Subject: Mobile feed pump for our filling machines

We supply small filling machines to kitchens that make sauces and syrups. Their staff still lift the product from drums to the hopper in buckets. We want to offer a mobile, air-driven feed pump in a closed cabinet, and expect to sell 200 a year.

It should move at least 15 litres a minute, in portions that the operator can set without tools from 0.3 to 0.7 litres. The products are smooth, from thin to thick but still flowing, at 5 to 50 °C. The pump must put at least 3.5 bar on the product even when the air is down to 4 bar.

It draws from the floor of an open drum, 880 mm tall, that stands beside it. It pours over a hopper rim 1,350 mm above the floor, at least 120 mm inside the near side when the pump stands against the hopper. Without spout and hose it has a 450 mm square of tiled floor. It may be 1,800 mm tall and weigh 45 kg empty, as two people sometimes lift it.

Air comes at 4 to 6 bar through a G1/4 connection. At 15 litres a minute we can spare 300 litres a minute of free air. There is no electricity.

The kitchens are wet, and the cabinet gets splashed. At each change of product, everything it touches must come apart for washing with ordinary hand tools. Customers stock ISO 2852 clamps and gaskets for 64 and 50.5 mm flanges, so please use those. Any leakage must show, and must stay off the drive.

One blow on an emergency stop must halt the pump, and it must not restart by itself when the air returns. Nobody should be able to reach moving parts while it runs.

Your sheet-metal and machine shop would build it. Welding jigs are fine, but there will be no moulds.

# The design

**What the pump has to withstand**

The worst load is a blocked outlet at 6 bar of air. The other cases are splashes and a person leaning on the cabinet, for which I allow 200 N at the top, although the cart would tip first unless something holds it.

**1. A piston pump, standing on its own cylinder**

A diaphragm pump has a fixed stroke, so its portion could only be set in whole strokes, with a counter. A piston's stroke can be set to any length. Cylinder, rod space and barrel in line are about 940 mm long. Lying down, that misses the 450 mm square, so they stand. The barrel is on top, which also brings the spout to hopper height. The price is that leakage falls towards the air cylinder (decision 7).

**2. Bore and stroke**

A 58 mm bore and a 300 mm stroke give 2,642 mm² × 300 mm = 0.79 l. The air cylinder is an ISO 15552 size 63:

- At 4 bar it pushes 3,117 × 0.4 = 1,247 N, or 4.7 bar on the product. That leaves 322 N above the 3.5 bar asked, for friction and line loss.
- A size 50 gives 1,963 × 0.4 = 785 N, only 3.0 bar.
- A size 80 uses too much air. At 15 l/min of product and 4 bar, full strokes take about 270 of the 300 l/min allowed, but 0.3 l portions take 50 × (1.51 × 5 − 0.94 + 0.52 × 5) = 460 l/min.

Stalled at 6 bar, the 63 pushes 1,870 N and puts 7.1 bar on the product.

**3. The pump's force stays out of the cabinet**

Cylinder and barrel could each be fixed to the cabinet, but then welds would set their alignment. Instead, a 16 mm aluminium plate on the cylinder and a 10 mm stainless plate under the barrel are joined by four turned spacers. The spacers' pilots sit in bored seats with 0.05 mm of play. Each spacer carries 1,870 / 4 = 468 N. The upper plate bends at about 8 N/mm², and its arms, which hold the unit on the posts, take none of this force.

**4. The piston follows the barrel**

The PTFE piston slides sideways onto a button on the rod, with 1 mm of float all round, so a small misalignment doesn't load the barrel. Two O-rings centre it. PTFE runs on the dry side of the barrel without grease. It also grows when hot: of the 0.7 mm play, about 0.5 mm is left at 50 °C.

**5. The portion is set from below**

Two magnetic air switches reverse the cylinder. The lower one slides 200 mm along a scale and is held by a thumb screw. This gives strokes of 100 to 300 mm, or 0.26 to 0.79 l. Moving the upper switch would do the same, but would leave up to 0.53 l standing in the barrel. This way every delivery ends at the barrel's head.

**6. Valves that open by hand**

A tee above the barrel carries the inlet check on its branch and the outlet check on top. Both use the same poppet, with a 22 mm bore and 9 mm of lift. The spring presses with 3.4 N, so a check opens at 3.4 / 380 mm² = 0.09 bar. All four joints are ISO 2852 clamps with wing nuts. The steel parts in the product are 316L, except for the valve springs, with butt-welded seams purged and polished. The tee's 1.2 mm wall sees 0.71 × 48.6 / 2.4 = 14 N/mm² in the plain run, and several times that round the branch's opening, where the weld's fatigue has still to be worked out.

**7. Leakage is caught and shown**

A 44 mm flange on the rod sheds drips outside the 38 mm collar of an acetal tray. The tray's floor falls 5° to a hose that ends under the base, 75 mm above the ground, so that leakage shows on the tiles.

**8. Stopping without electricity**

Venting the air alone would leave the piston free to drift. The stop button therefore also drops pilot-operated checks at both cylinder ports, which shut the air in, while a dump valve vents the supply. A loss of air does the same. The dump valve's outlet pressure holds all three open, so once shut they stay shut until someone holds the start button. The selector should be at park for that. A clear polycarbonate guard and a steel back enclose the rod. The guard comes off only with a spanner, through the door.

**9. A light frame under a wide cap**

Posts are 20 mm square tube with a 1.5 mm wall. Half the 200 N falls on the open front: 50 N per post × 347 mm = 17.4 N·m, or 29 N/mm². Panels are 1.2 mm sheet. The cap overhangs the body by 19 mm at the sides and 30 mm front and rear. The barrel breathes from under its skirt. The door closes on foam strips.

**Making, at 200 a year without moulds**

- Frame: sawn 304 tube, TIG welded in a jig.
- Panels, door and cap: laser-cut and folded. Flanges stiffen the thin sheet.
- Upper plate: laser-cut, with the barrel's and spacers' seats bored in one set-up.
- Cylinder plate and tray: milled.
- Barrel: seamless tube. It is honed after its flange and head are welded on, and its spigot is ground true to the bore.
- Covers, poppets, guides and piston: turned, with seats and guide bores cut in one chucking.

**Bought**

Castors, latch, hinges, air cylinder, all air valves and fittings, clamps, gaskets, weld elbows, O-rings, and the wire-wound suction hose.

**Assembly**

1. Weld the frame and passivate it. Fit tube clips and castors.
2. Fit the air inlet, panel controls and valve unit, and lay most of the air tubes.
3. Build the drive on the bench, from cylinder to upper plate, and lower it in from above.
4. Connect the drive's tubes, then fit the clear guard and the door.
5. Plug in the stop valve's tubes and screw the cap down.
6. Fit barrel, tee, checks, spout and hose.

**Check against the brief**

- 15 l/min: thin product at full stroke, met by calculation. At 300 mm/s, and with 0.4 s for the valves, a cycle takes 2.4 s, which gives 20 l/min. Portions of 0.3 l come to only 15.6 l/min; these and thick product are to be tested.
- Portions of 0.3 to 0.7 l without tools: met, 0.26 to 0.79 l.
- 5 to 50 °C: piston play met; the hose is to be tested hot.
- 3.5 bar at 4 bar of air: met on force, 4.7 bar before friction; friction to be tested.
- Drum floor: met. The wide base keeps the drum 65 mm further off than a base under the cabinet would, so the way over the rim takes at most 1.46 + 0.07 = 1.53 m of the 1.61 m hose.
- Hopper: met. The mouth is 1,509 mm up, and its near edge is at least 137 mm past the cart's side with a castor swung outwards.
- 450 mm square: met, about 446 × 436 mm with castors at their widest.
- Height and mass: met, 1,580 mm and an estimated 37 kg. The catch, clamp guard and rod lock must stay within the 8 kg that are left.
- Air, 300 l/min: met for portions from about 0.6 l, with 18.9 cycles × 1.78 l × 7 = 235 l/min at full stroke and 6 bar. Missed for smaller ones: the space left under the air piston is filled and vented every time, so 0.3 l portions take about 50 cycles × 8.2 l = 410 l/min. The regulator is therefore set to 4 bar before the pump leaves the shop, where they take 50 × (0.94 × 5 − 0.58 + 0.32 × 5) = 286 l/min; thick product then gets 4.7 bar at most. Tubes, cylinder ends and pilot lines take air on top of that, so the use at 4 bar must be measured; if it passes 300, the buyer must be asked for more air.
- G1/4 connection, no electricity, ISO 2852 joints, no moulds: met. The 64 mm gaskets are stocked for 51 mm tube, and would leave a groove in the joints of a 42 mm bore. The tee and its joints therefore have that tube's bore, 48.6 mm, which leaves more product inside.
- Splashes: to be tested. The gap under the cap is no barrier to a water jet.
- Washing: met for the product's path. Wing nuts open the joints; the barrel needs a hex key and the hose band a spanner. Missed for the drip tray, which leakage soils: 104 mm across, it can't pass the 74 mm between the spacers. It must be split, unless the buyer agrees to rinsing it in place.
- Leakage: met by layout; the tray's drainage with thick sauce is to be tested.
- No restart: met by the circuit, which only the start button reopens.
- Emergency stop: not shown. With thin product the piston should stand within about 30 mm, to be tested. Against thick product the shut-in air pushes on: from mid-stroke at 4 bar, with the upper end vented, it balances only some 100 mm further (3,117 × 5 × 150 / 253 = 2,803 × 150 / 47 + 314), less friction. A rod lock has to be worked out.
- Moving parts: missed. With the joints closed they can't be reached, but nothing prevents a clamp from being opened with the air on, so the pump must be stopped and bled first. A guard must cover the clamps, locked until the air is off and both ends of the cylinder are bled, and must keep the air off while it is open; its valves have to be worked out.

Weak spots that stay open:

- The tee's run keeps about 0.33 l of product at the end of a batch. A 42 mm bore would keep 0.25 l. The buyer has to say whether that loss matters.
- The check springs are 304, not 316L, and sit in the product, where salt can pit them. They must become 316 before release.

**A cart that tips, and clamps that open under pressure**

The cart is tall and narrow. On castors close under the cabinet, turned inwards, 353 N × 90 mm / 1,500 mm = 21 N sideways at spout height would tip it. They therefore stand 171 mm from the middle on all four sides, as far out as the 450 mm square allows, on closed beams outside the base pan. Spout and hose are longer to suit.

Even so, 363 × 155 / 1,500 = 38 N tips it. It must be pushed at the cabinet, low down, and rolling it has to be tested. A catch must also hold the cart to the filling machine or a wall. Against 200 N at the cabinet's top, it must take 200 − 363 × 155 / 905 = 138 N there. What it can hold on the filling machines has to be settled with the buyer.

The catch, the clamp guard and the rod lock aren't in the model that follows. All three hold up its release.

design.py (build123d, millimetres) builds the pieces and their assembly, and ends with product, the parts list, where each made piece names the folder of its shop programs. Its other words: bodies: what moves as one, the first standing still; joins: how the copies of a body hold; joints: a tree, each at 0 in the pose drawn; stops: copies that meet at the end of a range; springs: their two ends; cables: drawn only; order: each copy with the way it comes from, and how far; show: about six seconds of the product at work; yearly: how many are made in a year; spec: the ratings, loads, sizes and flows of such a product; drives: what moves each axis; tools: tool points with their payload; harnesses: wires and cables with their ends, holds and runs, cut to length. Part 1 of 4:

FILE: design.py
"""Mobile pneumatic feed pump: an air cylinder in a wheeled cabinet drives a sanitary piston pump above it."""
from functools import cache
from math import acos, cos, degrees, pi, radians, sin, tan

from build123d import *


X, Y, Z = Vector(1, 0, 0), Vector(0, 1, 0), Vector(0, 0, 1)
ORIGIN = Vector(0, 0, 0)
STANDING = (Align.CENTER, Align.CENTER, Align.MIN)
CORNERS = [(-1, -1), (1, -1), (-1, 1), (1, 1)]  # front left, front right, rear left, rear right

# Threads and stock
PITCH = {3: 0.5, 4: 0.7, 5: 0.8, 6: 1, 8: 1.25, 10: 1.5, 16: 1.5}
CLEAR = {3: 3.4, 4: 4.5, 5: 5.5, 6: 6.6, 8: 9, 10: 11}
SUNK_HEAD, COUNTERSINK = 2.24 * 8, 18.5  # ISO 10642 M8, and a seat that leaves it just under the face
G18, G14, G38 = 9.73, 13.16, 16.66  # ISO 228 G1/8, G1/4, G3/8
PITCH.update({G18: 0.907, G14: 1.337, G38: 1.337})
TAP_DRILL = {3: 2.5, 4: 3.3, 5: 4.2, 6: 5, 8: 6.8, 10: 8.5, 16: 14.5, G38: 15.25}
TAP_ROOM = 4  # pitches of drilled hole under a blind thread
EDGE = 0.3  # chamfer on machined edges
SKIN, SKIN_R = 1.2, 1.5  # panels, door and cap: thickness and inside bend radius
PLATE, PLATE_R = 3, 4  # switch rail, doubler and door stops
CORNER_GAP = 0.2  # between the flanges of a pan
FIT_GAP = 0.2  # at each edge of a piece that is welded into the frame
WASHER_T = {3: 0.5, 4: 0.8, 6: 1.6}  # ISO 7089
LOCK_WASHER_T = {4: 0.5, 10: 1}  # ribbed, pressed flat

# Base
BASE_W, BASE_D, BASE_H, BASE_Z = 250, 340, 50, 120
BASE_T, BASE_R = 2, 2
CASTOR_X, CASTOR_Y = 171, 171  # with a pedal swung outwards, just inside the 450 square
CASTOR_STEM, CASTOR_STEM_L, CASTOR_PAD_T = 10, 15, 10  # M10
BEAM_W, BEAM_H, BEAM_WALL, BEAM_R, BEAM_L = 30, 40, 3, 4.5, 382  # the underframe's tube
CROSS_BEAM_L = 2 * CASTOR_X - BEAM_W
BEAM_Z = BASE_Z - BASE_T - BEAM_H
CASTOR_H = BEAM_Z - CASTOR_PAD_T - LOCK_WASHER_T[CASTOR_STEM]
WHEEL_D, HUB_D, TYRE_W, FORK_GAP, TRAIL = 50, 36, 18, 22, 16
AXLE = Vector(TRAIL, 0, WHEEL_D / 2 - CASTOR_H)
PEDAL_PIVOT = Vector(27, 0, -13)
PEDAL_SWING = 10
CASTOR_TURNS = [230, 95, 100, 80]

# Cabinet
BODY_W, BODY_D, FRAME_Z = 200, 260, 894
POST, POST_WALL, POST_R, RAIL_H = 20, 1.5, 2.5, 40
POST_X, POST_Y, POST_L = (BODY_W - POST) / 2, (BODY_D - POST) / 2, FRAME_Z - BASE_Z
OPENING_W, OPENING_D, OPENING_H = BODY_W - 2 * POST, BODY_D - 2 * POST, POST_L - 2 * RAIL_H
VENT_D = 3  # lets the air out of a tube that is welded shut
PLUG_W, PLUG_T, PLUG_THREAD, PLUG_SUNK = 16.6, 10, 8, 3  # sunk to leave room for its weld
PANEL_H, PANEL_FLANGE = POST_L - RAIL_H - FIT_GAP, 15
PANEL_Z = BASE_Z + PANEL_H / 2
LOAD_PLATE_T, LOAD_HUB_W, LOAD_ARM_W, LOAD_ARM_R = 10, 120, 30, 12
CAP_W, CAP_D, CAP_H = 238, 320, 28
CAP_Z = FRAME_Z + LOAD_PLATE_T + SKIN

# Door
DOOR_GAP, DOOR_T, DOOR_SWING = 2.5, 14, 204.8
DOOR_W, DOOR_H = OPENING_W - 2 * DOOR_GAP, OPENING_H - 2 * DOOR_GAP
DOOR_AT = Vector(0, -BODY_D / 2, BASE_Z + POST_L / 2)
DOOR_LIP = 7  # folded in behind the door's long edges
SEAL_W, SEAL_T, SEAL_SQUEEZE = 4, 3, 0.75  # soft EPDM sponge, ASTM D1056 2A0, under 15 kPa at this quarter: 50 N on the cam
SEAL_X, SEAL_Z = DOOR_W / 2 - DOOR_LIP + SEAL_W / 2, DOOR_H / 2 - DOOR_LIP + SEAL_W / 2
STOP_W, STOP_BACK = 10, DOOR_T + SEAL_T - SEAL_SQUEEZE  # flat bars that line the opening behind the seal
STOP_X, STOP_Z = (OPENING_W - STOP_W) / 2, (OPENING_H - STOP_W) / 2
DOOR_BAR_Z = (DOOR_H - STOP_W) / 2 - SKIN  # a bar between the lips carries the seal across each end
HINGE_D, HINGE_L, HINGE_PIN, HINGE_LEAF, HINGE_OUT = 8, 22, 5, 9, 4.2
HINGE_X, HINGE_Y, HINGE_PITCH = 79, -BODY_D / 2 - HINGE_OUT, 494
LATCH_X, LATCH_W, LATCH_H, LATCH_PROUD = -48, 22, 90, 2.5
LATCH_CUT_W, LATCH_CUT_H, LATCH_DEPTH = 19, 85, 14
LATCH_AT = DOOR_AT + X * LATCH_X
HANDLE_PIVOT = Vector(0, 0.5, 31)
HANDLE_W, HANDLE_L, HANDLE_LIFT = 11, 50, 60
LATCH_SCREWS, LATCH_BRACKET_T = [-30, 0], 1.5
CAM_Y, CAM_T, CAM_W, CAM_REACH, CAM_SQUARE, CAM_RAMP = STOP_BACK + PLATE, 3, 16, 30, 6, 2

# Air cylinder, ISO 15552 size 63, and what it hangs on
AIR_BORE, STROKE, PISTON_SPEED = 63, 300, 300
CYL_W, CYL_L, CYL_CAP, CYL_SQUARE, CYL_SPIGOT, CYL_SPIGOT_L = 75, 121 + STROKE, 36, 56.5, 45, 26
CYL_PISTON, CYL_PORT, CYL_DUCT_Y = 31, 20, -21.5
CYL_PROFILE, CYL_SLOT_W, CYL_SLOT_DEPTH, CYL_SLOT_PITCH = CYL_W - 2, 5, 4, 30  # two sensor slots in each side
CYL_END = (CYL_L - STROKE - CYL_PISTON) / 2
ROD_D, ROD_OUT, ROD_THREAD, ROD_THREAD_L = 20, 37, 16, 32
SPACER_D, SPACER_L, SPACER_SQUARE = 16, 130, 90
SPACER_THREAD, SPACER_TAP, SPACER_SEAT, SPACER_SEAT_DEPTH = 8, 20, 12, 5
SPACER_PILOT, SPACER_PILOT_L, SPACER_RELIEF, SPACER_RELIEF_W = SPACER_SEAT - 0.05, 4.5, 11.4, 1
MOUNT_W, MOUNT_T, MOUNT_R, MOUNT_NOTCH = 120, 16, 4, 24
COUNTERBORE, COUNTERBORE_DEPTH = 15, 9  # for ISO 4762 M8
CYL_Z = FRAME_Z - SPACER_L - MOUNT_T

# Drip tray, its drain and the rod's guard
TRAY_D, TRAY_H, TRAY_WALL, TRAY_NOSE_R = 104, 26, 4, 15
TRAY_FLOOR, TRAY_SLOPE, TROUGH_R = 14.5, 5, 2  # the floor's height on the axis, its fall to the drain and its corners
COLLAR_D, COLLAR_BORE, TRAY_RECESS, TRAY_RECESS_H = 38, 30, CYL_SPIGOT + 0.5, CYL_SPIGOT_L - MOUNT_T + 0.5
TRAY_THREAD, TRAY_TAP, TRAY_FIXINGS = 4, 11, [Vector(44, side * 12, 0) for side in (-1, 1)]
TRAY_DRAIN, DRAIN_D, DRAIN_BORE, DRAIN_BEND, DRAIN_HEX_H, DRAIN_TAIL_L = X * -50, 21, 16, 250, 7, 25
GUARD_W, GUARD_DEPTH, GUARD_T, GUARD_R = 136, 84, 2, 4  # the barrel breathes through slots 6 wide along its legs
GUARD_Z, GUARD_H, GUARD_TAB_W = MOUNT_T - 1, SPACER_L, 64  # its legs begin over the switch rail's screws
GUARD_SCREWS = [Vector(side * 20, -MOUNT_W / 2, MOUNT_T / 2) for side in (-1, 1)]
TONGUE_H, TONGUE_L, GUARD_PLAY = 80, 9, 1  # each leg ends in a tongue, which a slot in the guard's back holds both ways
TONGUE_AT = Vector((GUARD_W - GUARD_T) / 2, GUARD_DEPTH - GUARD_T - MOUNT_W / 2, GUARD_Z + GUARD_H / 2)
BACK_W, BACK_H, BACK_Z = SPACER_SQUARE + SPACER_D + 2 * (GUARD_PLAY + SKIN), SPACER_L - 2 * GUARD_PLAY, MOUNT_T + SPACER_L / 2
BACK_SPAN, BACK_BRIM_Y, BACK_TAB_W, BACK_TAB_H = 150, TONGUE_AT.Y + GUARD_PLAY, 40, SPACER_L + 2 * LOAD_PLATE_T - GUARD_PLAY
BACK_SCREWS = [Vector(i * 12, MOUNT_W / 2, BACK_Z + j * (SPACER_L + LOAD_PLATE_T) / 2) for i, j in CORNERS]  # two in the cylinder plate, two in the load plate

# Stroke switches: the lower one sets the stroke, so that every delivery ends at the barrel's head
SWITCH_W, SWITCH_H, SWITCH_T, SWITCH_TRAVEL = 30, 28, 22, 200
SWITCH_PORT_PITCH, SWITCH_PORT_Y, SOCKET_PROUD = 11, 9, 6  # inlet and outlet point along the travel
SWITCH_PORTS = [Vector((side * SWITCH_PORT_PITCH - SWITCH_T) / 2, SWITCH_PORT_Y, SWITCH_H / 2 + SOCKET_PROUD) for side in (1, -1)]
SWITCH_Z = CYL_Z - CYL_END - CYL_PISTON / 2
SWITCH_RAIL_W, RAIL_FOOT_W, RAIL_SCREW_PITCH, RAIL_THREAD, RAIL_TAP = 36, 80, 18, 5, 12
RAIL_SCREWS = [Vector(MOUNT_W / 2, side * RAIL_SCREW_PITCH / 2, MOUNT_T / 2) for side in (-1, 1)]
SLOT_W, TENON_L, TICK_PITCH = 8, 20, 10
HOME_SETTING = 10  # the upper switch is set to the piston's magnet within this
FULL_STROKE_Z = SWITCH_Z - STROKE - CYL_Z + SWITCH_H / 2  # the lower switch's top edge is the scale's index
SCALE_W, SCALE_L, SCALE_Z, TICK_MARGIN = 19, SWITCH_TRAVEL + 2 * TICK_PITCH, FULL_STROKE_Z + SWITCH_TRAVEL / 2, 1
TICKS = [(FULL_STROKE_Z + n * TICK_PITCH, 4 if n % 5 else 8) for n in range(SWITCH_TRAVEL // TICK_PITCH + 1)]  # height and length
LOOP_R, LOOP_CLAMP_W, LOOP_CLAMP_H, LOOP_THREAD = 27, 12, 6, 3  # the lower switch's tubes roll in a U; each half of their clamp
LOOP_TAB_W, LOOP_TAB_L, LOOP_TAB_PITCH = 16, 26, 130  # the rail's upper tab is at the middle of the travel
LOOP_ANCHOR = Vector((MOUNT_W - SWITCH_T) / 2, SWITCH_PORT_Y + 2 * LOOP_R, FULL_STROKE_Z + SOCKET_PROUD + SWITCH_TRAVEL / 2)
LOOP_SEATS = [LOOP_ANCHOR - Y * LOOP_CLAMP_H - Z * n * LOOP_TAB_PITCH for n in (1, 0)]

# Sanitary clamp joints, ISO 2852 pattern: flanges 64 and 50.5
TEE_D, TEE_BORE, TEE_FLANGE = 51, 48.6, 64
SPOUT_D, SPOUT_BORE, SPOUT_FLANGE = 38.1, 34.9, 50.5
BEAD_CIRCLE = {TEE_FLANGE: 56.5, SPOUT_FLANGE: 43.5}
FLANGE_RIM, FLANGE_ANGLE, NECK_R, FERRULE_L = 2.85, 20, 2, 21.5
BEAD_R, BEAD_DEPTH = 1.5, 1.6  # the standard's groove
GASKET_T, JOINT_GAP = 2, 1.6  # free and squeezed
GASKET_BEAD_W, GASKET_BEAD_H = 2.8, 5
CLAMP_W, CLAMP_WALL, CLAMP_GRIP, CLAMP_LUG, CLAMP_BOLT_L = 16, 4, 5, 11, 24

# Barrel and piston
BARREL_D, BARREL_L = 63.5, 348
BORE, BARREL_SPIGOT, BARREL_SPIGOT_L, BARREL_SPIGOT_PLAY, BARREL_RUN_OUT = 58, 63, 7, 0.1, 1
FOOT_D, FOOT_T, FOOT_BORE, FOOT_CIRCLE, FOOT_THREAD = 96, 8, BARREL_D + 0.1, 82, 6
FOOT_HOLES = [Vector(i, j, 0).normalized() * FOOT_CIRCLE / 2 for i, j in CORNERS]
HEAD_H, HEAD_SHOULDER = 24, 10
BARREL_Z = CAP_Z - BARREL_SPIGOT_L
LOCKNUT_Z, LOCKNUT_H = CYL_Z + ROD_OUT + 5, 8
ADAPTER_D, ADAPTER_L, ADAPTER_TAP = 26, 111, 26
ADAPTER_FLANGE, ADAPTER_FLANGE_T, ADAPTER_FLATS, ADAPTER_FLATS_L = 44, 3, 24, 12
BUTTON_D, BUTTON_T, BUTTON_NECK, BUTTON_NECK_L = 30, 7, 16, 11  # the adapter's end
PISTON_FLOAT, PISTON_END_PLAY, PISTON_LIP = 1, 0.2, 8  # the piston's T-slot lets it follow the bore
T_SLOT_W, T_SLOT_THROAT, T_SLOT_H = BUTTON_D + 2 * PISTON_FLOAT, BUTTON_NECK + 2 * PISTON_FLOAT, PISTON_LIP + PISTON_END_PLAY + BUTTON_T
PISTON_D, PISTON_H = BORE - 0.7, 48  # PTFE: 0.2 of the play is left at its limit of 90 C
PISTON_Z = LOCKNUT_Z + LOCKNUT_H + ADAPTER_L - T_SLOT_H
RING_BORE, RING_CORD, RING_GROOVE, RING_HEIGHTS = 52, 3.5, 4.7, [22, 40]  # squeezed 14%

# Tee, spout and hose
TEE_HALF, BRANCH_L = 88.9, 58.5
OUTLET_L, OUTLET_FUNNEL = 49, 8
BARREL_JOINT = Z * (BARREL_Z + BARREL_L + HEAD_H + JOINT_GAP / 2)
TEE_AT = BARREL_JOINT + Z * (JOINT_GAP / 2 + TEE_HALF)
OUTLET_JOINT = TEE_AT + Z * (TEE_HALF + JOINT_GAP / 2)
INLET_JOINT = TEE_AT + X * (BRANCH_L + JOINT_GAP / 2)
SPOUT_JOINT = OUTLET_JOINT + Z * (OUTLET_L + JOINT_GAP)
ELBOW_R, SPOUT_REACH, TIP_L = 38, 380, 14
ELBOW_Z = SPOUT_JOINT.Z + JOINT_GAP / 2 + FERRULE_L
HOSE_D, HOSE_BORE, BARB_START, BARB_L = 40, 32, 9, 30
BARBS, BARB_ROOT, BARB_CREST, BARB_GAP, BARB_LAND, BARB_BORE = 5, HOSE_BORE + 0.4, 34, 2, 0.5, 27  # the hose is stretched over all of it
CUFF_D, CUFF_RUN_OUT = 41.6, 3  # the hose's end swells over the crests, which sink into it
BAND_W, BAND_AT, BAND_D = 20, 15, 40.6  # the clamp lies over three barbs: it slips on at 43, and is drawn up to squeeze the wall 13%
HOSE_ARCS = [(50, 54), (1450, 15), (1730, 11), (960, 17), (650, 18), (420, 27), (160, 38)]  # radius and angle
HOSE_L, HOSE_LEAN = BARB_L + sum(radius * radians(angle) for radius, angle in HOSE_ARCS), 2
HELIX_D, HELIX_WIRE, HELIX_PITCH, HELIX_START = (HOSE_D + HOSE_BORE) / 2, 1.5, 10, 3
HOSE_END_L, HOSE_END_SLANT = 30, 30

# Check valves: heights from the seat's face, along the flow
SEAT_BORE, SEAT_MOUTH, SEAT_ANGLE = 22, 28, 30
SEAT_DEPTH = (SEAT_MOUTH - SEAT_BORE) / 2 / tan(radians(SEAT_ANGLE))
POPPET_LIFT, POPPET_RIM, STEM_D = 9, 1.5, 6
WINGS, WING_L, WING_ROOT, WING_T, WING_R = 3, 18, 7, 3, 4.5
POPPET_RING, POPPET_CORD, STRETCHED_CORD = 16, 4, 3.9
POPPET_ROOT, POPPET_GROOVE, POPPET_RING_Z = 17.2, 3.8, -3.1  # the groove stretches the ring 7% and grips it; its lip takes 39% to pass
GUIDE_D, GUIDE_PLAY, GUIDE_RIM, GUIDE_H, GUIDE_TOP = 38, 0.2, 3, 6, 30
GUIDE_HUB, GUIDE_WINDOW, GUIDE_RING, VANES, VANE_W = 16, 31, 34, 3, 6
CAGE_SEAT, CAGE_D, CAGE_BORE, CAGE_L, CAGE_RING, CAGE_FLUTE_R = 51.6, 39, 34, GUIDE_TOP - JOINT_GAP, 6, 20  # the inlet's guide
SPRING_D, SPRING_WIRE, SPRING_COILS, SPRING_FREE, SPRING_Z = 12, 0.8, 6, 28, 4
POCKET_D, POCKET_H = SPRING_D + 0.6, 3
SPRING_L = GUIDE_TOP - GUIDE_H - SPRING_Z
INLET_SEAT = INLET_JOINT + X * JOINT_GAP / 2
OUTLET_SEAT = SPOUT_JOINT - Z * (JOINT_GAP / 2 + GUIDE_TOP)

# Air inlet
AIR_INLET = Vector(BODY_W / 2, -45, 157)
BULKHEAD_D, BULKHEAD_L, BULKHEAD_HEAD = 20, 22, 3  # M20 x 1.5
BULKHEAD_HOLE = BULKHEAD_D + 0.5
DOUBLER_W, DOUBLER_H, DOUBLER_R = 100, 66, 8
SLIDE_VALVE_L, SLIDE_CORE_D = 44, 18
SLEEVE_D, SLEEVE_L, SLEEVE_START, SLEEVE_TRAVEL = 27, 23, 5, 7

# Air controls
TUBE_D, TUBE_BORE, PILOT_D, PILOT_BORE = 8, 5.5, 4, 2.5
SOCKET_DEPTH = {TUBE_D: 17, PILOT_D: 14}  # push-in 8 and 4, ISO 14743
NIPPLE_L, PORT_DEPTH = 8, 10
FITTING_RISE, FITTING_ARM, PILOT_RISE, PILOT_ARM, STEM_RISE = 16, 24, 12, 18, 9
THROTTLE_ARM, SHUTTLE_ARM, DRAIN_FITTING_L = 55, 22, 22
CHECK_AT, CHECK_PILOT, CHECK_H, CHECK_LIFT = X * 28, Vector(48, 0, 32), 40, 4  # the pilot check beside each throttle's needle
CHECK_SEAT_Z, CHECK_THROAT, CHECK_STEM, CHECK_PISTON_Z, CHECK_PISTON_D, CHECK_PLUNGER = 11, 8, 3, 26, 14, 5  # the pilot has 2.7 times the seat's area
BRACKET_W, BRACKET_H, BRACKET_Y, BRACKET_LEG = 110, 175, 4, 94
BRACKET_T, BRACKET_R = 4, 5
STUD_PITCH, STUD_Y, STUD_THREAD, STUD_L = 80, -40, 6, 15
STUD_RIM, STUD_FLANGE_T, STUD_HOLE = 0.75, 0.8, 8
REG_W, REG_TOP, REG_NECK = 40, 22, 30
REG_PORTS = [(G14, X), (G14, -X), (G18, -Y), (G18, Y)]
BOWL_D, BOWL_L, BOWL_THREAD = 34, 70, 8
REG_AT = Vector(AIR_INLET.X - BULKHEAD_L - 2 * FITTING_RISE - REG_W / 2, -66, BASE_Z + BRACKET_H - BRACKET_T - REG_TOP)
BOWL_AT = REG_AT + Z * (BOWL_THREAD - REG_W / 2)
COUPLING_HEX, DUMP_W, DUMP_DROP, DUMP_SPOOL_D, DUMP_TRAVEL = 8, 40, 32, 12, 8
DUMP_AT = REG_AT - X * ((REG_W + DUMP_W) / 2 + COUPLING_HEX)
DUMP_PORTS = {"in": (G14, X * DUMP_W / 2, X), "out": (G14, -X * DUMP_W / 2, -X), "pilot": (G18, -Z * DUMP_DROP, -Z),  # thread, mouth and way out
              "gauge": (G18, Vector(0, DUMP_W / 2, -DUMP_TRAVEL / 2), Y), "exhaust": (G18, Vector(0, -DUMP_W / 2, -1.5 * DUMP_TRAVEL), -Y)}
VALVE_W, VALVE_T, VALVE_L, WORK_PORTS, EXHAUSTS = 35, 22, 92, 21, 36
VALVE_THREAD, VALVE_SCREWS = 4, [Vector(-11, 0, side * 24) for side in (-1, 1)]
SPOOL_D, SPOOL_NECK, SPOOL_L, SPOOL_TRAVEL = 10, 5, 60, 6
CHAMBER_D, CHAMBER_W, CHAMBER_PITCH = 12, 4, EXHAUSTS / 4
VALVE_AT = Vector(DUMP_AT.X, BRACKET_Y - VALVE_T / 2, 185)
EXHAUST_PIPE_D, EXHAUST_PIPE_L = 14, 65
BANJO_HEIGHTS = [12, 24, 36]
GAUGE_AT, GAUGE_D, GAUGE_FLANGE, GAUGE_CIRCLE = Vector(-28, BODY_D / 2, 780), 50, 71, 62
SELECTOR_AT, SELECTOR_D, SELECTOR_HOLE = Vector(40, BODY_D / 2, 780), 22, 22.5  # IEC 60947-5-1 size 22
SELECTOR_KEY_W, SELECTOR_KEYWAY = 3.2, 24.1  # the standard's notch against turning, measured across the hole
SELECTOR_PORTS = [Vector(x, 34, -34) for x in (-8, 8)]
START_BUTTON_AT, BUTTON_TRAVEL = GAUGE_AT - Z * 150, 4  # size 22 too
STOP_BUTTON_AT = Vector(0, 88, CAP_Z)  # upright on the cap behind the barrel, where a palm strikes it from any side
THIRD_PORT = Vector(0, -SELECTOR_PORTS[0].Y, SELECTOR_PORTS[0].Z)
PANEL_VALVE_BACK, CAP_LIFT = -46, 100  # the cap is held so high while the stop valve is plugged
STOP_PORTS = [Vector(-9, y, PANEL_VALVE_BACK - SOCKET_PROUD) for y in (-8, 8)]
DIAL_D, DIAL_SWEEP, GAUGE_PORTS = 47, 270, [Vector(side * FITTING_ARM, 0, -36) for side in (-1, 1)]
DRAIN_OUTLET, BOWL_DRAIN, DRAIN_END_Z = TRAY_DRAIN + Y * 40, Vector(BOWL_AT.X, BOWL_AT.Y, 0), 75  # leakage and condensate leave under the base, where they are seen
GROMMET_WALL, GROMMET_LIP = 3, 1.5
BRACKET_NOTCH_X = VALVE_AT.X + (EXHAUSTS + EXHAUST_PIPE_D) / 2 + 2 * GROMMET_WALL

# Holders of the air lines. A holder's seat is its panel, how far across that, its height, and the tubes' lean from upright
HOLDER_PITCH, HOLDER_FLOOR, HOLDER_WALL, HOLDER_L = 8, 4, 2, 8  # the floor keeps the tube off the panel
HOLDER_STUD, HOLDER_STUD_L, HOLDER_BOSS, HOLDER_GRIP = 5, 10, 10, 0.1
PANEL_FACES = {"Right panel-1": (X * (BODY_W / 2 - SKIN), -X, Y), "Left panel-1": (X * (SKIN - BODY_W / 2), X, Y),  # a point, the way out and the way across
               "Rear panel-1": (Y * (BODY_D / 2 - SKIN), -Y, X)}
TRUNK_Y, TRUNK_Z, TRUNK_PITCH, TRUNK_GROOVES = 70, 345, 110, 4  # up the right panel, behind the thumb screw
GAUGE_CLIP_Y, GAUGE_CLIP_Z, GAUGE_CLIP_PITCH = 95, 330, 130
RETURN_CLIP_Y, RETURN_CLIP_Z, RETURN_CLIP_PITCH = 0, 330, 125
SLOT_CLIP_Z, SLOT_CLIP_PITCH = 470, 115  # on the cylinder's front
TUBE_HOLDERS = [("Right panel-1", 28, 282, 65), *[("Right panel-1", TRUNK_Y, TRUNK_Z + n * TRUNK_PITCH, 0) for n in range(5)]]
PILOT_CLIPS = {**{f"gauge clip {n + 1}": ("Left panel-1", GAUGE_CLIP_Y, GAUGE_CLIP_Z + n * GAUGE_CLIP_PITCH, 0) for n in range(4)},
               "left low clip": ("Left panel-1", 55, 220, 90), "stop clip": ("Left panel-1", 20, 730, 0), "cap loop clip": ("Left panel-1", 76, 775, 0),
               "rear low clip": ("Rear panel-1", -6, 398, 80), "rear high clip": ("Rear panel-1", 14, 712, 0),
               "switch clip": ("Right panel-1", -10, 658, 90), "shuttle clip": ("Right panel-1", 40, 245, 45), "park clip": ("Right panel-1", 55, 205, 35)}
POWER_CLIPS = {**{f"return clip {n + 1}": ("Left panel-1", RETURN_CLIP_Y, RETURN_CLIP_Z + n * RETURN_CLIP_PITCH, 0) for n in range(3)},
               "lift clip": ("Left panel-1", -51, 306, -14)}
HOLDER_KINDS = {"Tube holder": (PILOT_D, TRUNK_GROOVES), "Pilot clip": (PILOT_D, 2), "Power clip": (TUBE_D, 1)}  # tube and grooves
HOLDERS = [(piece, n, seat) for piece, seats in zip(HOLDER_KINDS, (TUBE_HOLDERS, PILOT_CLIPS.values(), POWER_CLIPS.values())) for n, seat in enumerate(seats, 1)]
STOP_ARCH, CAP_LOOP, CAP_RISER = Vector(-93, 48, 805), Vector(-48, 78, 699), Vector(0, 79, 765)  # the stop's two tubes are led over, down and up again
RETURN_CROSSING = Vector(-62, -2, 277)  # behind the lift line

# Fittings of the power lines, and the drain's way
INLET_ELBOW = AIR_INLET - X * (BULKHEAD_L + FITTING_RISE)
REG_IN, DUMP_OUT = REG_AT + X * (REG_W / 2 + FITTING_RISE), DUMP_AT - X * (DUMP_W / 2 + FITTING_RISE)
PORT_1 = VALVE_AT - Z * (VALVE_W / 2 + FITTING_RISE)
PORT_4, PORT_2 = (VALVE_AT + Z * VALVE_W / 2 + way * WORK_PORTS / 2 for way in (X, -X))
PORT_5, PORT_3 = (VALVE_AT - Z * VALVE_W / 2 + way * EXHAUSTS / 2 for way in (X, -X))
EXHAUST_OUTLETS = [Vector(port.X, port.Y, 0) for port in (PORT_5, PORT_3)]
THROTTLE_Y = -CYL_W / 2 - FITTING_RISE
LOW_THROTTLE, HIGH_THROTTLE = Vector(0, THROTTLE_Y, CYL_Z - CYL_L + CYL_PORT), Vector(0, THROTTLE_Y, CYL_Z - CYL_PORT)
SUPPLY_BEND, VALVE_BEND = Vector(REG_IN.X, 0, (INLET_ELBOW.Z + REG_IN.Z) / 2), Vector(DUMP_OUT.X, DUMP_OUT.Y, PORT_1.Z)
ELBOW_SEATS = [(at, way, (bend - at).normalized()) for at, way, bend in  # middle, way out of the port, and way of the arm
               [(INLET_ELBOW, -X, SUPPLY_BEND), (REG_IN, X, SUPPLY_BEND), (DUMP_OUT, -X, VALVE_BEND), (PORT_1, -Z, VALVE_BEND)]]
THROTTLE_ARMS = [(-Z).rotate(Axis.Y, angle) for angle in (90, 30)]  # the upper one's tubes stay under the clear guard's way out
DRAIN_ROUTE = [TRAY_DRAIN + Z * (CYL_Z + MOUNT_T - DRAIN_HEX_H), TRAY_DRAIN + Z * 650, DRAIN_OUTLET + Z * 350, DRAIN_OUTLET + Z * DRAIN_END_Z]


# Places, sketches and features that many pieces share

def facing(at, way, x=None):
    """A place whose z axis points along way."""
    return Plane(at, x_dir=x or (Y if abs(Vector(way).X) > 0.9 else X), z_dir=way).location


def spot(place, point):
    return (place * Pos(point)).position


def heading(place, way):
    return spot(place, way) - place.position


def around(angle):
    return Vector(cos(radians(angle)), sin(radians(angle)), 0)


def square_places(x, y, z):
    return [Vector(i * x, j * y, z) for i, j in CORNERS]


def outline(points, plane=Plane.XZ):
    with BuildSketch(plane) as sketch:
        Polygon(*points, align=None)
    return sketch.sketch


def boss(d, length, at=ORIGIN, way=Z, mode=Mode.ADD):
    with Locations(facing(at, way)):
        Cylinder(d / 2, length, align=STANDING, mode=mode)


def bore(d, depth, at=ORIGIN, way=Z):
    boss(d, depth, at, way, Mode.SUBTRACT)


def tapped_hole(d, depth, at=ORIGIN, way=Z):
    """A blind thread, with room for the tap under it."""
    bore(d, depth, at, way)
    bore(TAP_DRILL[d], depth + TAP_ROOM * PITCH[d], at, way)


def block(x, y, z, mode=Mode.ADD):
    """Each side is (from, to), or a width about the middle."""
    spans = [side if isinstance(side, tuple) else (-side / 2, side / 2) for side in (x, y, z)]
    with Locations(tuple((a + b) / 2 for a, b in spans)):
        Box(*(abs(b - a) for a, b in spans), mode=mode)


def hexagon(flats, length, at=ORIGIN, way=Z, mode=Mode.ADD):
    with BuildSketch(Plane(facing(at, way))) as sketch:
        RegularPolygon(flats / 2, 6, major_radius=False)
    extrude(sketch.sketch, length, dir=way, mode=mode)


def spanner_flats(flats, d, z):
    for side in (-1, 1):
        block(d, (side * flats / 2, side * d), z, Mode.SUBTRACT)


def rims(part, d):
    """The round edges of that diameter, from the bottom up."""
    return part.edges().filter_by(GeomType.CIRCLE).filter_by(lambda edge: abs(edge.radius - d / 2) < 0.001).sort_by(Axis.Z)


def rim(part, d, z):
    return rims(part, d).sort_by_distance(Z * z)[0]


def channel_section(width, depth, t, r, plane):
    """A folded U: its back lies on the plane's x axis, and its legs hang down."""
    with BuildSketch(plane) as sketch:
        with Locations((0, -depth - r)):
            RectangleRounded(width, 2 * (depth + r), r + t)
            RectangleRounded(width - 2 * t, 2 * (depth + r - t), r, mode=Mode.SUBTRACT)
        Rectangle(width, 2 * depth, mode=Mode.INTERSECT)
    return sketch.sketch


def pan(w, d, h, t, r, lip=0):
    """A sheet with its face on z = 0 and four flanges folded down; the two along x cover the ends of the others, which may end in a lip."""
    bend = r + t
    relief = bend + CORNER_GAP
    if lip:
        extrude(box_section(w, h, t, bend, Plane.XZ.shift_origin(-Z * h / 2)), d / 2 - bend, both=True)
        block(w - 2 * lip, d, (-h, -h / 2), Mode.SUBTRACT)
    else:
        extrude(channel_section(w, h, t, r, Plane.XZ), d / 2 - bend, both=True)
    extrude(channel_section(d, h, t, r, Plane.YZ), w / 2 - bend, both=True)
    for side in (-1, 1):
        block(w, (side * (d / 2 - t), side * d / 2), (-h, -relief))
        block((side * (w / 2 - t), side * w / 2), d - 2 * (t + CORNER_GAP), (relief - h if lip else -h, -relief))


def box_section(w, h, wall, r, plane=Plane.XY):
    with BuildSketch(plane) as sketch:
        RectangleRounded(w, h, r)
        RectangleRounded(w - 2 * wall, h - 2 * wall, r - wall, mode=Mode.SUBTRACT)
    return sketch.sketch


def ring_section(d, inside, plane=Plane.XY):
    with BuildSketch(plane) as sketch:
        Circle(d / 2)
        Circle(inside / 2, mode=Mode.SUBTRACT)
    return sketch.sketch


def flange_back(flange, d):
    """The thickness of a clamp flange at diameter d."""
    return FLANGE_RIM + (flange - d) / 2 * tan(radians(FLANGE_ANGLE))


def bead_section(flange, z, width, height):
    with BuildSketch(Plane.XZ) as sketch, Locations((BEAD_CIRCLE[flange] / 2, z)):
        SlotOverall(height, width, rotation=90)
    return sketch.sketch


def clamp_flange(part, flange, d, z, way):
    """A clamp flange on a neck d across, with its gasket groove; its face lies at z and looks up (1) or down (-1)."""
    edge, back = z - way * FLANGE_RIM, z - way * flange_back(flange, d)
    revolve(outline([(d / 2, z), (flange / 2, z), (flange / 2, edge), (d / 2, back)]), Axis.Z)
    fillet(rim(part, d, back), NECK_R)
    chamfer(rim(part, flange, z), EDGE)
    revolve(bead_section(flange, z, 2 * BEAD_R, 2 * BEAD_DEPTH), Axis.Z, mode=Mode.SUBTRACT)


# Base

def make_base_pan():
    with BuildPart() as base:
        pan(BASE_W, BASE_D, BASE_H, BASE_T, BASE_R)
        for i, j in CORNERS:  # notches that let the cross beams out to the castors
            block((i * (BASE_W / 2 - 5), i * BASE_W), (j * POST_Y - BEAM_W / 2 - FIT_GAP, j * POST_Y + BEAM_W / 2 + FIT_GAP), (-BASE_H, BASE_T), Mode.SUBTRACT)
        for d, places in ((DRAIN_D, [DRAIN_OUTLET]), (TUBE_D, [BOWL_DRAIN]), (EXHAUST_PIPE_D, EXHAUST_OUTLETS)):
            with Locations(*places):
                Hole(d / 2 + GROMMET_WALL)
    return base.part


def make_base_beam():
    with BuildPart() as beam:
        extrude(box_section(BEAM_W, BEAM_H, BEAM_WALL, BEAM_R, Plane.YZ), BEAM_L / 2, both=True)
        with GridLocations(2 * CASTOR_Y, 0, 2, 1):
            bore(CLEAR[CASTOR_STEM], BEAM_H / 2, way=-Z)
    return beam.part


def make_beam_end():
    """Shuts the end of a base beam, which stands in the wet outside the pan"""
    with BuildPart() as end:
        with BuildSketch():
            RectangleRounded(BEAM_W, BEAM_H, BEAM_R)
        extrude(amount=BEAM_WALL)
    return end.part


def make_cross_beam():
    """Lies under two posts"""
    with BuildPart() as beam:
        extrude(box_section(BEAM_W, BEAM_H, BEAM_WALL, BEAM_R, Plane.YZ), CROSS_BEAM_L / 2, both=True)
        bore(VENT_D, BEAM_H / 2, way=-Z)
    return beam.part


def make_castor_pad():
    """Gives the castor's stem its thread under the beam"""
    with BuildPart() as pad:
        with BuildSketch():
            RectangleRounded(BEAM_W, BEAM_W, 3)
        extrude(amount=CASTOR_PAD_T)
        Hole(CASTOR_STEM / 2)
    return pad.part


def make_castor_stem():
    with BuildPart() as stem:
        boss(36, 5, -Z * 9)  # ball race
        fillet(rims(stem, 36)[-1], 3)
        hexagon(17, 4, way=-Z)
        boss(CASTOR_STEM, CASTOR_STEM_L)
        boss(12, 6.1, -Z * 9, -Z)  # king pin
        boss(20, 2, -Z * 15.1, -Z)
    return stem.part


def make_castor_fork():
    leg = 2.5
    with BuildPart() as fork:
        with BuildSketch(Plane.XZ) as side:
            Polygon((-14, -10), (AXLE.X - 6, AXLE.Z - 6), (AXLE.X + 6, AXLE.Z - 6), (AXLE.X + 6, -24), (PEDAL_PIVOT.X + 5, -17), (PEDAL_PIVOT.X + 5, -10), align=None)
            fillet(side.vertices().group_by(Axis.Y)[0], 5)
        extrude(amount=FORK_GAP / 2 + leg, both=True)
        block(2 * WHEEL_D, FORK_GAP, (-CASTOR_H, 0), Mode.SUBTRACT)
        boss(38, 6, -Z * 15)  # crown
        bore(12.1, 6, -Z * 15)
        boss(6, FORK_GAP, AXLE - Y * FORK_GAP / 2, Y)
        boss(4, FORK_GAP, PEDAL_PIVOT - Y * FORK_GAP / 2, Y)
        for way in (-Y, Y):
            hexagon(10, 3, AXLE + way * (FORK_GAP / 2 + leg), way)
    return fork.part


def make_castor_wheel():
    half = [(3.05, FORK_GAP / 2 - 0.1), (7, FORK_GAP / 2 - 0.1), (8, 5), (HUB_D / 2 - 3, 5), (HUB_D / 2 - 2, TYRE_W / 2), (HUB_D / 2, TYRE_W / 2)]
    with BuildPart() as wheel:
        revolve(outline(half + [(r, -y) for r, y in reversed(half)], Plane.XY), Axis.Y)
    return wheel.part


def make_castor_tyre():
    with BuildPart() as tyre:
        extrude(ring_section(WHEEL_D, HUB_D, Plane.XZ), TYRE_W / 2, both=True)
        fillet(rims(tyre, WHEEL_D), 3)
    return tyre.part


def make_castor_pedal():
    with BuildPart() as pedal:
        with BuildSketch(Plane.XZ):
            Polygon((0, -1), (9, -1), (9, -11), (11.5, -12), (11.5, -1.5), (23, -5), (24, -2.5), (11, 1.5), (0, 1.5), align=None)  # tread with its brake shoe
            Circle(3.5)
            Circle(2.05, mode=Mode.SUBTRACT)
        extrude(amount=FORK_GAP / 2 - 0.1, both=True)
    return pedal.part


# Cabinet

def make_post():
    with BuildPart() as post:
        extrude(box_section(POST, POST, POST_WALL, POST_R), POST_L)
    return post.part


def make_post_plug():
    with BuildPart() as plug:
        with BuildSketch():
            RectangleRounded(PLUG_W, PLUG_W, 1.5)
        extrude(amount=PLUG_T)
        Hole(PLUG_THREAD / 2)
    return plug.part


def rail(length):
    with BuildPart() as tube:
        extrude(box_section(POST, RAIL_H, POST_WALL, POST_R, Plane.YZ), length / 2, both=True)
        bore(VENT_D, POST / 2, way=Y)
    return tube.part


def make_cross_rail():
    return rail(OPENING_W)


def make_side_rail():
    return rail(OPENING_D)


def make_left_panel():
    with BuildPart() as panel:
        pan(OPENING_D - 2 * FIT_GAP, PANEL_H, PANEL_FLANGE, SKIN, SKIN_R)
    return panel.part


def make_right_panel():
    with BuildPart() as panel:
        pan(OPENING_D - 2 * FIT_GAP, PANEL_H, PANEL_FLANGE, SKIN, SKIN_R)
        with Locations((AIR_INLET.Y, AIR_INLET.Z - PANEL_Z)):
            Hole(BULKHEAD_HOLE / 2)
    return panel.part


def make_inlet_doubler():
    """Spreads a knock on the air inlet, or a pull on its hose, over the right panel"""
    with BuildPart() as doubler:
        with BuildSketch():
            RectangleRounded(DOUBLER_W, DOUBLER_H, DOUBLER_R)
        extrude(amount=PLATE)
        Hole(BULKHEAD_HOLE / 2)
    return doubler.part


def device_hole():
    """IEC 60947-5-1 size 22, with its notch toward +y."""
    Hole(SELECTOR_HOLE / 2)
    block(SELECTOR_KEY_W, (0, SELECTOR_KEYWAY - SELECTOR_HOLE / 2), (-SKIN, 0), Mode.SUBTRACT)


def make_rear_panel():
    """Carries the gauge, the run selector and the start button"""
    with BuildPart() as panel:
        pan(OPENING_W - 2 * FIT_GAP, PANEL_H, PANEL_FLANGE, SKIN, SKIN_R)
        with Locations(*[(-at.X, at.Z - PANEL_Z) for at in (SELECTOR_AT, START_BUTTON_AT)]):
            device_hole()
        with Locations((-GAUGE_AT.X, GAUGE_AT.Z - PANEL_Z)):
            Hole((GAUGE_D + 1) / 2)
            with PolarLocations(GAUGE_CIRCLE / 2, 3, 90):
                Hole(CLEAR[3] / 2)
    return panel.part


def make_cap():
    with BuildPart() as cap:
        pan(CAP_W, CAP_D, CAP_H, SKIN, SKIN_R)
        Hole((BARREL_SPIGOT + 1) / 2)
        with Locations(*FOOT_HOLES):
            Hole(CLEAR[FOOT_THREAD] / 2)
        with GridLocations(2 * POST_X, 2 * POST_Y, 2, 2):
            Hole(CLEAR[PLUG_THREAD] / 2)
        with Locations((STOP_BUTTON_AT.X, STOP_BUTTON_AT.Y)):
            device_hole()  # for the emergency stop
    return cap.part


# Door

def make_door():
    with BuildPart() as door:
        pan(DOOR_W, DOOR_H, DOOR_T, SKIN, SKIN_R, DOOR_LIP)
        with BuildSketch(), Locations((LATCH_X, 0)):
            RectangleRounded(LATCH_CUT_W, LATCH_CUT_H, 1)
        extrude(amount=-SKIN, mode=Mode.SUBTRACT)
    return door.part


def make_door_stop():
    with BuildPart() as stop:
        Box(STOP_W, OPENING_H - 2 * FIT_GAP, PLATE, align=STANDING)
    return stop.part


def make_door_end_bar():
    """Two close the opening's lining, and two the door's back"""
    with BuildPart() as stop:
        Box(STOP_W, OPENING_W - 2 * (STOP_W + FIT_GAP), PLATE, align=STANDING)
    return stop.part


def make_door_seal():
    with BuildPart() as seal:
        Box(SEAL_W, 2 * SEAL_Z - SEAL_W, SEAL_T, align=STANDING)
    return seal.part


def make_door_end_seal():
    with BuildPart() as seal:
        Box(SEAL_W, 2 * SEAL_X + SEAL_W, SEAL_T, align=STANDING)
    return seal.part


def make_hinge_pin():
    with BuildPart() as half:
        boss(HINGE_D, HINGE_L, way=-Z)
        fillet(rims(half, HINGE_D)[0], 2)
        block((0, HINGE_LEAF), (HINGE_OUT - 1.5, HINGE_OUT), (2 - HINGE_L, -1))
        boss(HINGE_PIN - 0.1, HINGE_L - 7)
        chamfer(rims(half, HINGE_PIN - 0.1)[-1], 0.5)
    return half.part


def make_hinge_socket():
    with BuildPart() as half:
        boss(HINGE_D, HINGE_L)
        fillet(rims(half, HINGE_D)[-1], 2)
        block((-HINGE_LEAF, 0), (HINGE_OUT - 1.5, HINGE_OUT), (1, HINGE_L - 2))
        bore(HINGE_PIN, HINGE_L - 5)
    return half.part


def make_latch_housing():
    front, floor, button = Plane.XZ.offset(LATCH_PROUD), 6, -32
    spindle = Vector(0, -LATCH_PROUD, HANDLE_PIVOT.Z)
    with BuildPart() as housing:
        with BuildSketch(Plane.XZ):
            RectangleRounded(LATCH_W, LATCH_H, 2)
        extrude(amount=LATCH_PROUD)
        chamfer(housing.faces().sort_by(Axis.Y)[0].edges(), 0.8)
        with BuildSketch(Plane.XZ):
            RectangleRounded(LATCH_CUT_W - 0.4, LATCH_CUT_H - 0.4, 1)
        extrude(amount=-LATCH_DEPTH)
        block(HANDLE_W + 1, (-LATCH_PROUD, floor), (HANDLE_PIVOT.Z - HANDLE_L - 1, HANDLE_PIVOT.Z), Mode.SUBTRACT)
        bore(16.4, LATCH_PROUD + floor, spindle, Y)
        bore(8, LATCH_PROUD + LATCH_DEPTH, spindle, Y)
        with BuildSketch(front), Locations((0, button)):  # release button with its keyhole
            Circle(7)
            Circle(6.4, mode=Mode.SUBTRACT)
            Rectangle(1.5, 7)
        extrude(amount=-2, mode=Mode.SUBTRACT)
        for z in LATCH_SCREWS:
            bore(4, 7.2, (0, LATCH_DEPTH, z), -Y)
    return housing.part


def make_latch_bracket():
    t, span = LATCH_BRACKET_T, (LATCH_SCREWS[0] - 8, LATCH_SCREWS[1] + 8)
    with BuildPart() as clamp:
        block(LATCH_CUT_W + 1 + 2 * t, (SKIN, LATCH_DEPTH + t), span)
        block(LATCH_CUT_W + 1, (SKIN, LATCH_DEPTH), span, Mode.SUBTRACT)
        for z in LATCH_SCREWS:
            bore(CLEAR[4], t, (0, LATCH_DEPTH, z), Y)
    return clamp.part


def make_latch_spindle():
    """The handle's pin is at its front, the cam's square at its back."""
    with BuildPart() as spindle:
        boss(7.9, CAM_Y - 5, Y * CAM_Y, -Y)
        boss(13, CAM_Y - LATCH_DEPTH - 0.1, Y * CAM_Y, -Y)
        block(CAM_SQUARE, (CAM_Y, CAM_Y + CAM_T - 0.2), CAM_SQUARE)
        bore(4, 9, Y * (CAM_Y + CAM_T), -Y)  # M4
        boss(12, 1.4, Y * 4.5, Y)
        block(5, (HANDLE_PIVOT.Y, 5), 6)
        boss(6, 5, (-2.5, HANDLE_PIVOT.Y, 0), X)
        boss(2.9, HANDLE_W, (-HANDLE_W / 2, HANDLE_PIVOT.Y, 0), X)
    return spindle.part


def make_latch_cam():
    """Passes behind the door stop"""
    with BuildPart() as cam:
        with BuildSketch(Plane.XZ):
            with Locations((-CAM_REACH, 0)):
                SlotOverall(CAM_REACH + CAM_W / 2, CAM_W, align=(Align.MIN, Align.CENTER))
            Rectangle(CAM_SQUARE + 0.1, CAM_SQUARE + 0.1, mode=Mode.SUBTRACT)
        extrude(amount=-CAM_T)
        for side in (-1, 1):  # ramps that draw the door onto its seal
            extrude(outline([(0, side * 2), (CAM_RAMP, side * CAM_W / 2), (0, side * CAM_W / 2)], Plane.YZ.offset(-10)), CAM_REACH, dir=-X, mode=Mode.SUBTRACT)
        extrude(outline([(4 - CAM_REACH, 0), (-CAM_REACH, CAM_RAMP), (-CAM_REACH, 0)], Plane.XY), CAM_W, both=True, mode=Mode.SUBTRACT)
    return cam.part


def make_latch_handle():
    with BuildPart() as handle:
        with BuildSketch(Plane.YZ):
            Rectangle(6, HANDLE_L, align=(Align.CENTER, Align.MAX))
            Circle(3)
            Circle(1.5, mode=Mode.SUBTRACT)
        extrude(amount=HANDLE_W / 2, both=True)
        block(5.2, 8, (-3.5, 4), Mode.SUBTRACT)
    return handle.part

# Drive

def make_load_plate():
    """Its hub joins barrel and drive, and its arms lie on the posts. The barrel breathes room air between the arms, from under the cap's skirt."""
    with BuildPart() as plate:
        with BuildSketch() as spider:
            for post in square_places(POST_X, POST_Y, 0):
                SlotCenterPoint(post / 2, post, LOAD_ARM_W)
            Rectangle(LOAD_HUB_W, LOAD_HUB_W)
            fillet(spider.vertices().filter_by(lambda corner: Vector(corner).length < LOAD_HUB_W), LOAD_ARM_R)
        extrude(amount=LOAD_PLATE_T)
        Hole(BARREL_SPIGOT / 2)
        chamfer(rim(plate, BARREL_SPIGOT, LOAD_PLATE_T), EDGE)
        with Locations(*FOOT_HOLES):
            Hole(FOOT_THREAD / 2)
        with Locations(Z * LOAD_PLATE_T), GridLocations(SPACER_SQUARE, SPACER_SQUARE, 2, 2):
            CounterSinkHole(SPACER_SEAT / 2, COUNTERSINK / 2, counter_sink_angle=90)
        with GridLocations(2 * POST_X, 2 * POST_Y, 2, 2):
            Hole(CLEAR[PLUG_THREAD] / 2)
        for at in BACK_SCREWS[2:]:
            tapped_hole(RAIL_THREAD, RAIL_TAP, at + Z * (CYL_Z - FRAME_Z), -Y)
    return plate.part


def make_spacer():
    """Its pilots sit in bored seats of load plate and cylinder plate, and keep the cylinder on the barrel's axis."""
    with BuildPart() as spacer:
        boss(SPACER_D, SPACER_L)
        chamfer(rims(spacer, SPACER_D), EDGE)
        for shoulder, way in ((ORIGIN, -Z), (Z * SPACER_L, Z)):
            end = shoulder + way * SPACER_PILOT_L
            boss(SPACER_PILOT, SPACER_PILOT_L, shoulder, way)
            chamfer(rim(spacer, SPACER_PILOT, end.Z), 0.5)
            extrude(ring_section(SPACER_D, SPACER_RELIEF, Plane(shoulder, z_dir=way)), SPACER_RELIEF_W, mode=Mode.SUBTRACT)
            tapped_hole(SPACER_THREAD, SPACER_TAP, end, -way)
    return spacer.part


def make_cylinder_plate():
    """The cylinder's flange (ISO 15552, size 63); its screws are sunk under the drip tray, whose drain passes the notch."""
    with BuildPart() as plate:
        with BuildSketch() as blank:
            RectangleRounded(MOUNT_W, MOUNT_W, MOUNT_R)
            SlotCenterPoint(-X * MOUNT_W / 2, TRAY_DRAIN, MOUNT_NOTCH, mode=Mode.SUBTRACT)
            fillet(blank.vertices().sort_by_distance(-X * MOUNT_W / 2)[:2], 3)
        extrude(amount=MOUNT_T)
        Hole(CYL_SPIGOT / 2)
        levels = plate.edges().group_by(Axis.Z)
        chamfer(levels[0] + levels[-1], EDGE)
        for square, d, depth in ((CYL_SQUARE, COUNTERBORE, COUNTERBORE_DEPTH), (SPACER_SQUARE, SPACER_SEAT, SPACER_SEAT_DEPTH)):
            with Locations(Z * MOUNT_T), GridLocations(square, square, 2, 2):
                CounterBoreHole(CLEAR[8] / 2, d / 2, depth)
        with Locations(*TRAY_FIXINGS):
            Hole(CLEAR[TRAY_THREAD] / 2)
        for places, way in ((RAIL_SCREWS, -X), (GUARD_SCREWS, Y), (BACK_SCREWS[:2], -Y)):
            for at in places:
                tapped_hole(RAIL_THREAD, RAIL_TAP, at, way)
    return plate.part


def tray_outline(inset=0, plane=Plane.XY):
    """A round with a nose over the drain."""
    r, nose = TRAY_D / 2 - inset, TRAY_NOSE_R - inset
    flank = degrees(acos((r - nose) / TRAY_DRAIN.X))
    rear, front = around(flank), around(-flank)
    with BuildSketch(plane) as sketch:
        with BuildLine():
            ThreePointArc(front * r, X * r, rear * r)
            ThreePointArc(*[TRAY_DRAIN + way * nose for way in (rear, -X, front)])
            for way in (rear, front):
                Line(way * r, TRAY_DRAIN + way * nose)
        make_face()
    return sketch.sketch


def make_drip_tray():
    """A smooth trough with no screw in it, which falls to the drain; its collar keeps leakage off the rod."""
    floor = Plane(Pos(0, 0, TRAY_FLOOR) * Rot(0, -TRAY_SLOPE, 0))
    with BuildPart() as tray:
        extrude(tray_outline(), TRAY_H)
        with BuildSketch(floor):
            add(tray_outline(TRAY_WALL))
            Circle(COLLAR_D / 2, mode=Mode.SUBTRACT)
        extrude(amount=TRAY_H, mode=Mode.SUBTRACT)
        fillet(tray.faces().filter_by(floor).edges(), TROUGH_R)
        Hole(COLLAR_BORE / 2)
        bore(TRAY_RECESS, TRAY_RECESS_H)
        bore(G38, TRAY_FLOOR, TRAY_DRAIN)
        for at in TRAY_FIXINGS:
            tapped_hole(TRAY_THREAD, TRAY_TAP, at)
    return tray.part


def make_rod_guard():
    """A clear U which, with its back, shuts the rod in all round. It takes a spanner to free it, and comes out through the door."""
    front = -MOUNT_W / 2 - GUARD_T
    with BuildPart() as guard:
        extrude(channel_section(GUARD_W, GUARD_DEPTH, GUARD_T, GUARD_R, Plane((0, front, GUARD_Z), x_dir=-X, z_dir=Z)), GUARD_H)
        block(GUARD_TAB_W, (front, front + GUARD_T), (0, GUARD_Z))
        fillet(guard.edges().filter_by(Axis.Y).group_by(Axis.Z)[0], GUARD_R)
        with Locations((0, TONGUE_AT.Y, TONGUE_AT.Z)), GridLocations(2 * TONGUE_AT.X, 0, 2, 1):
            block(GUARD_T, (0, TONGUE_L), TONGUE_H)
        fillet(guard.edges().filter_by(Axis.X).group_by(Axis.Y)[-1], GUARD_R)
        for at in GUARD_SCREWS:
            bore(CLEAR[RAIL_THREAD], GUARD_T, at, -Y)
    return guard.part


def make_guard_back():
    """A hat section round the rear spacers, screwed to both plates. The clear guard's tongues pass through its brims."""
    rear, bend = MOUNT_W / 2 + SKIN, SKIN_R + SKIN
    with BuildPart() as back:
        with BuildSketch(Plane.XY.offset(BACK_Z)) as hat:
            flank = [(BACK_W / 2, rear, bend), (BACK_W / 2, BACK_BRIM_Y + SKIN, SKIN_R), (BACK_SPAN / 2, BACK_BRIM_Y + SKIN, 0),  # corners and their radii
                     (BACK_SPAN / 2, BACK_BRIM_Y, 0), (BACK_W / 2 - SKIN, BACK_BRIM_Y, bend), (BACK_W / 2 - SKIN, rear - SKIN, SKIN_R)]
            corners = [(-x, y, r) for x, y, r in flank] + flank[::-1]
            Polygon(*[(x, y) for x, y, _ in corners], align=None)
            for x, y, r in corners:
                if r:
                    fillet(hat.vertices().sort_by_distance((x, y))[0], r)
        extrude(amount=BACK_H / 2, both=True)
        with BuildSketch(Plane.XZ.offset(-rear)), Locations((0, BACK_Z)):
            RectangleRounded(BACK_TAB_W, BACK_TAB_H, 2)
        extrude(amount=SKIN)
        with BuildSketch(Plane.XZ.offset(-BACK_BRIM_Y)), Locations((0, TONGUE_AT.Z)), GridLocations(2 * TONGUE_AT.X, 0, 2, 1):
            RectangleRounded(GUARD_T + 2 * GUARD_PLAY, TONGUE_H + GUARD_PLAY, 1)
        extrude(amount=-SKIN, mode=Mode.SUBTRACT)
        for at in BACK_SCREWS:
            bore(CLEAR[RAIL_THREAD], SKIN, at, Y)
    return back.part


def make_air_cylinder():
    with BuildPart() as cylinder:
        with BuildSketch(Plane.XY.offset(-CYL_CAP)):  # extruded barrel
            RectangleRounded(CYL_PROFILE, CYL_PROFILE, 9)
            with PolarLocations(CYL_PROFILE / 2, 4), GridLocations(0, CYL_SLOT_PITCH, 1, 2):
                Rectangle(2 * CYL_SLOT_DEPTH, CYL_SLOT_W, mode=Mode.SUBTRACT)
        extrude(amount=2 * CYL_CAP - CYL_L)
        with BuildSketch(Plane.XY, Plane.XY.offset(CYL_CAP - CYL_L)):
            RectangleRounded(CYL_W, CYL_W, 7)
        extrude(amount=-CYL_CAP)
        boss(CYL_SPIGOT - 0.1, CYL_SPIGOT_L)
        chamfer(rims(cylinder, CYL_SPIGOT - 0.1)[-1], 2)
        boss(CYL_SPIGOT - 0.1, 4, -Z * CYL_L, -Z)
        bore(AIR_BORE, STROKE + CYL_PISTON, -Z * CYL_END, -Z)
        bore(ROD_D + 0.06, CYL_END + ROD_OUT, -Z * CYL_END)
        for face, inward in ((ORIGIN, -Z), (-Z * CYL_L, Z)):
            port = face + inward * CYL_PORT - Y * CYL_W / 2
            bore(G38, PORT_DEPTH, port, Y)
            bore(9, 21, port, Y)
            bore(8, CYL_END - CYL_PORT, (0, CYL_DUCT_Y, port.Z), inward)
            bore(7, 2, port + X * 19, Y)  # cushion screw
            with GridLocations(CYL_SQUARE, CYL_SQUARE, 2, 2):
                bore(8, 16, face, inward)
    return cylinder.part
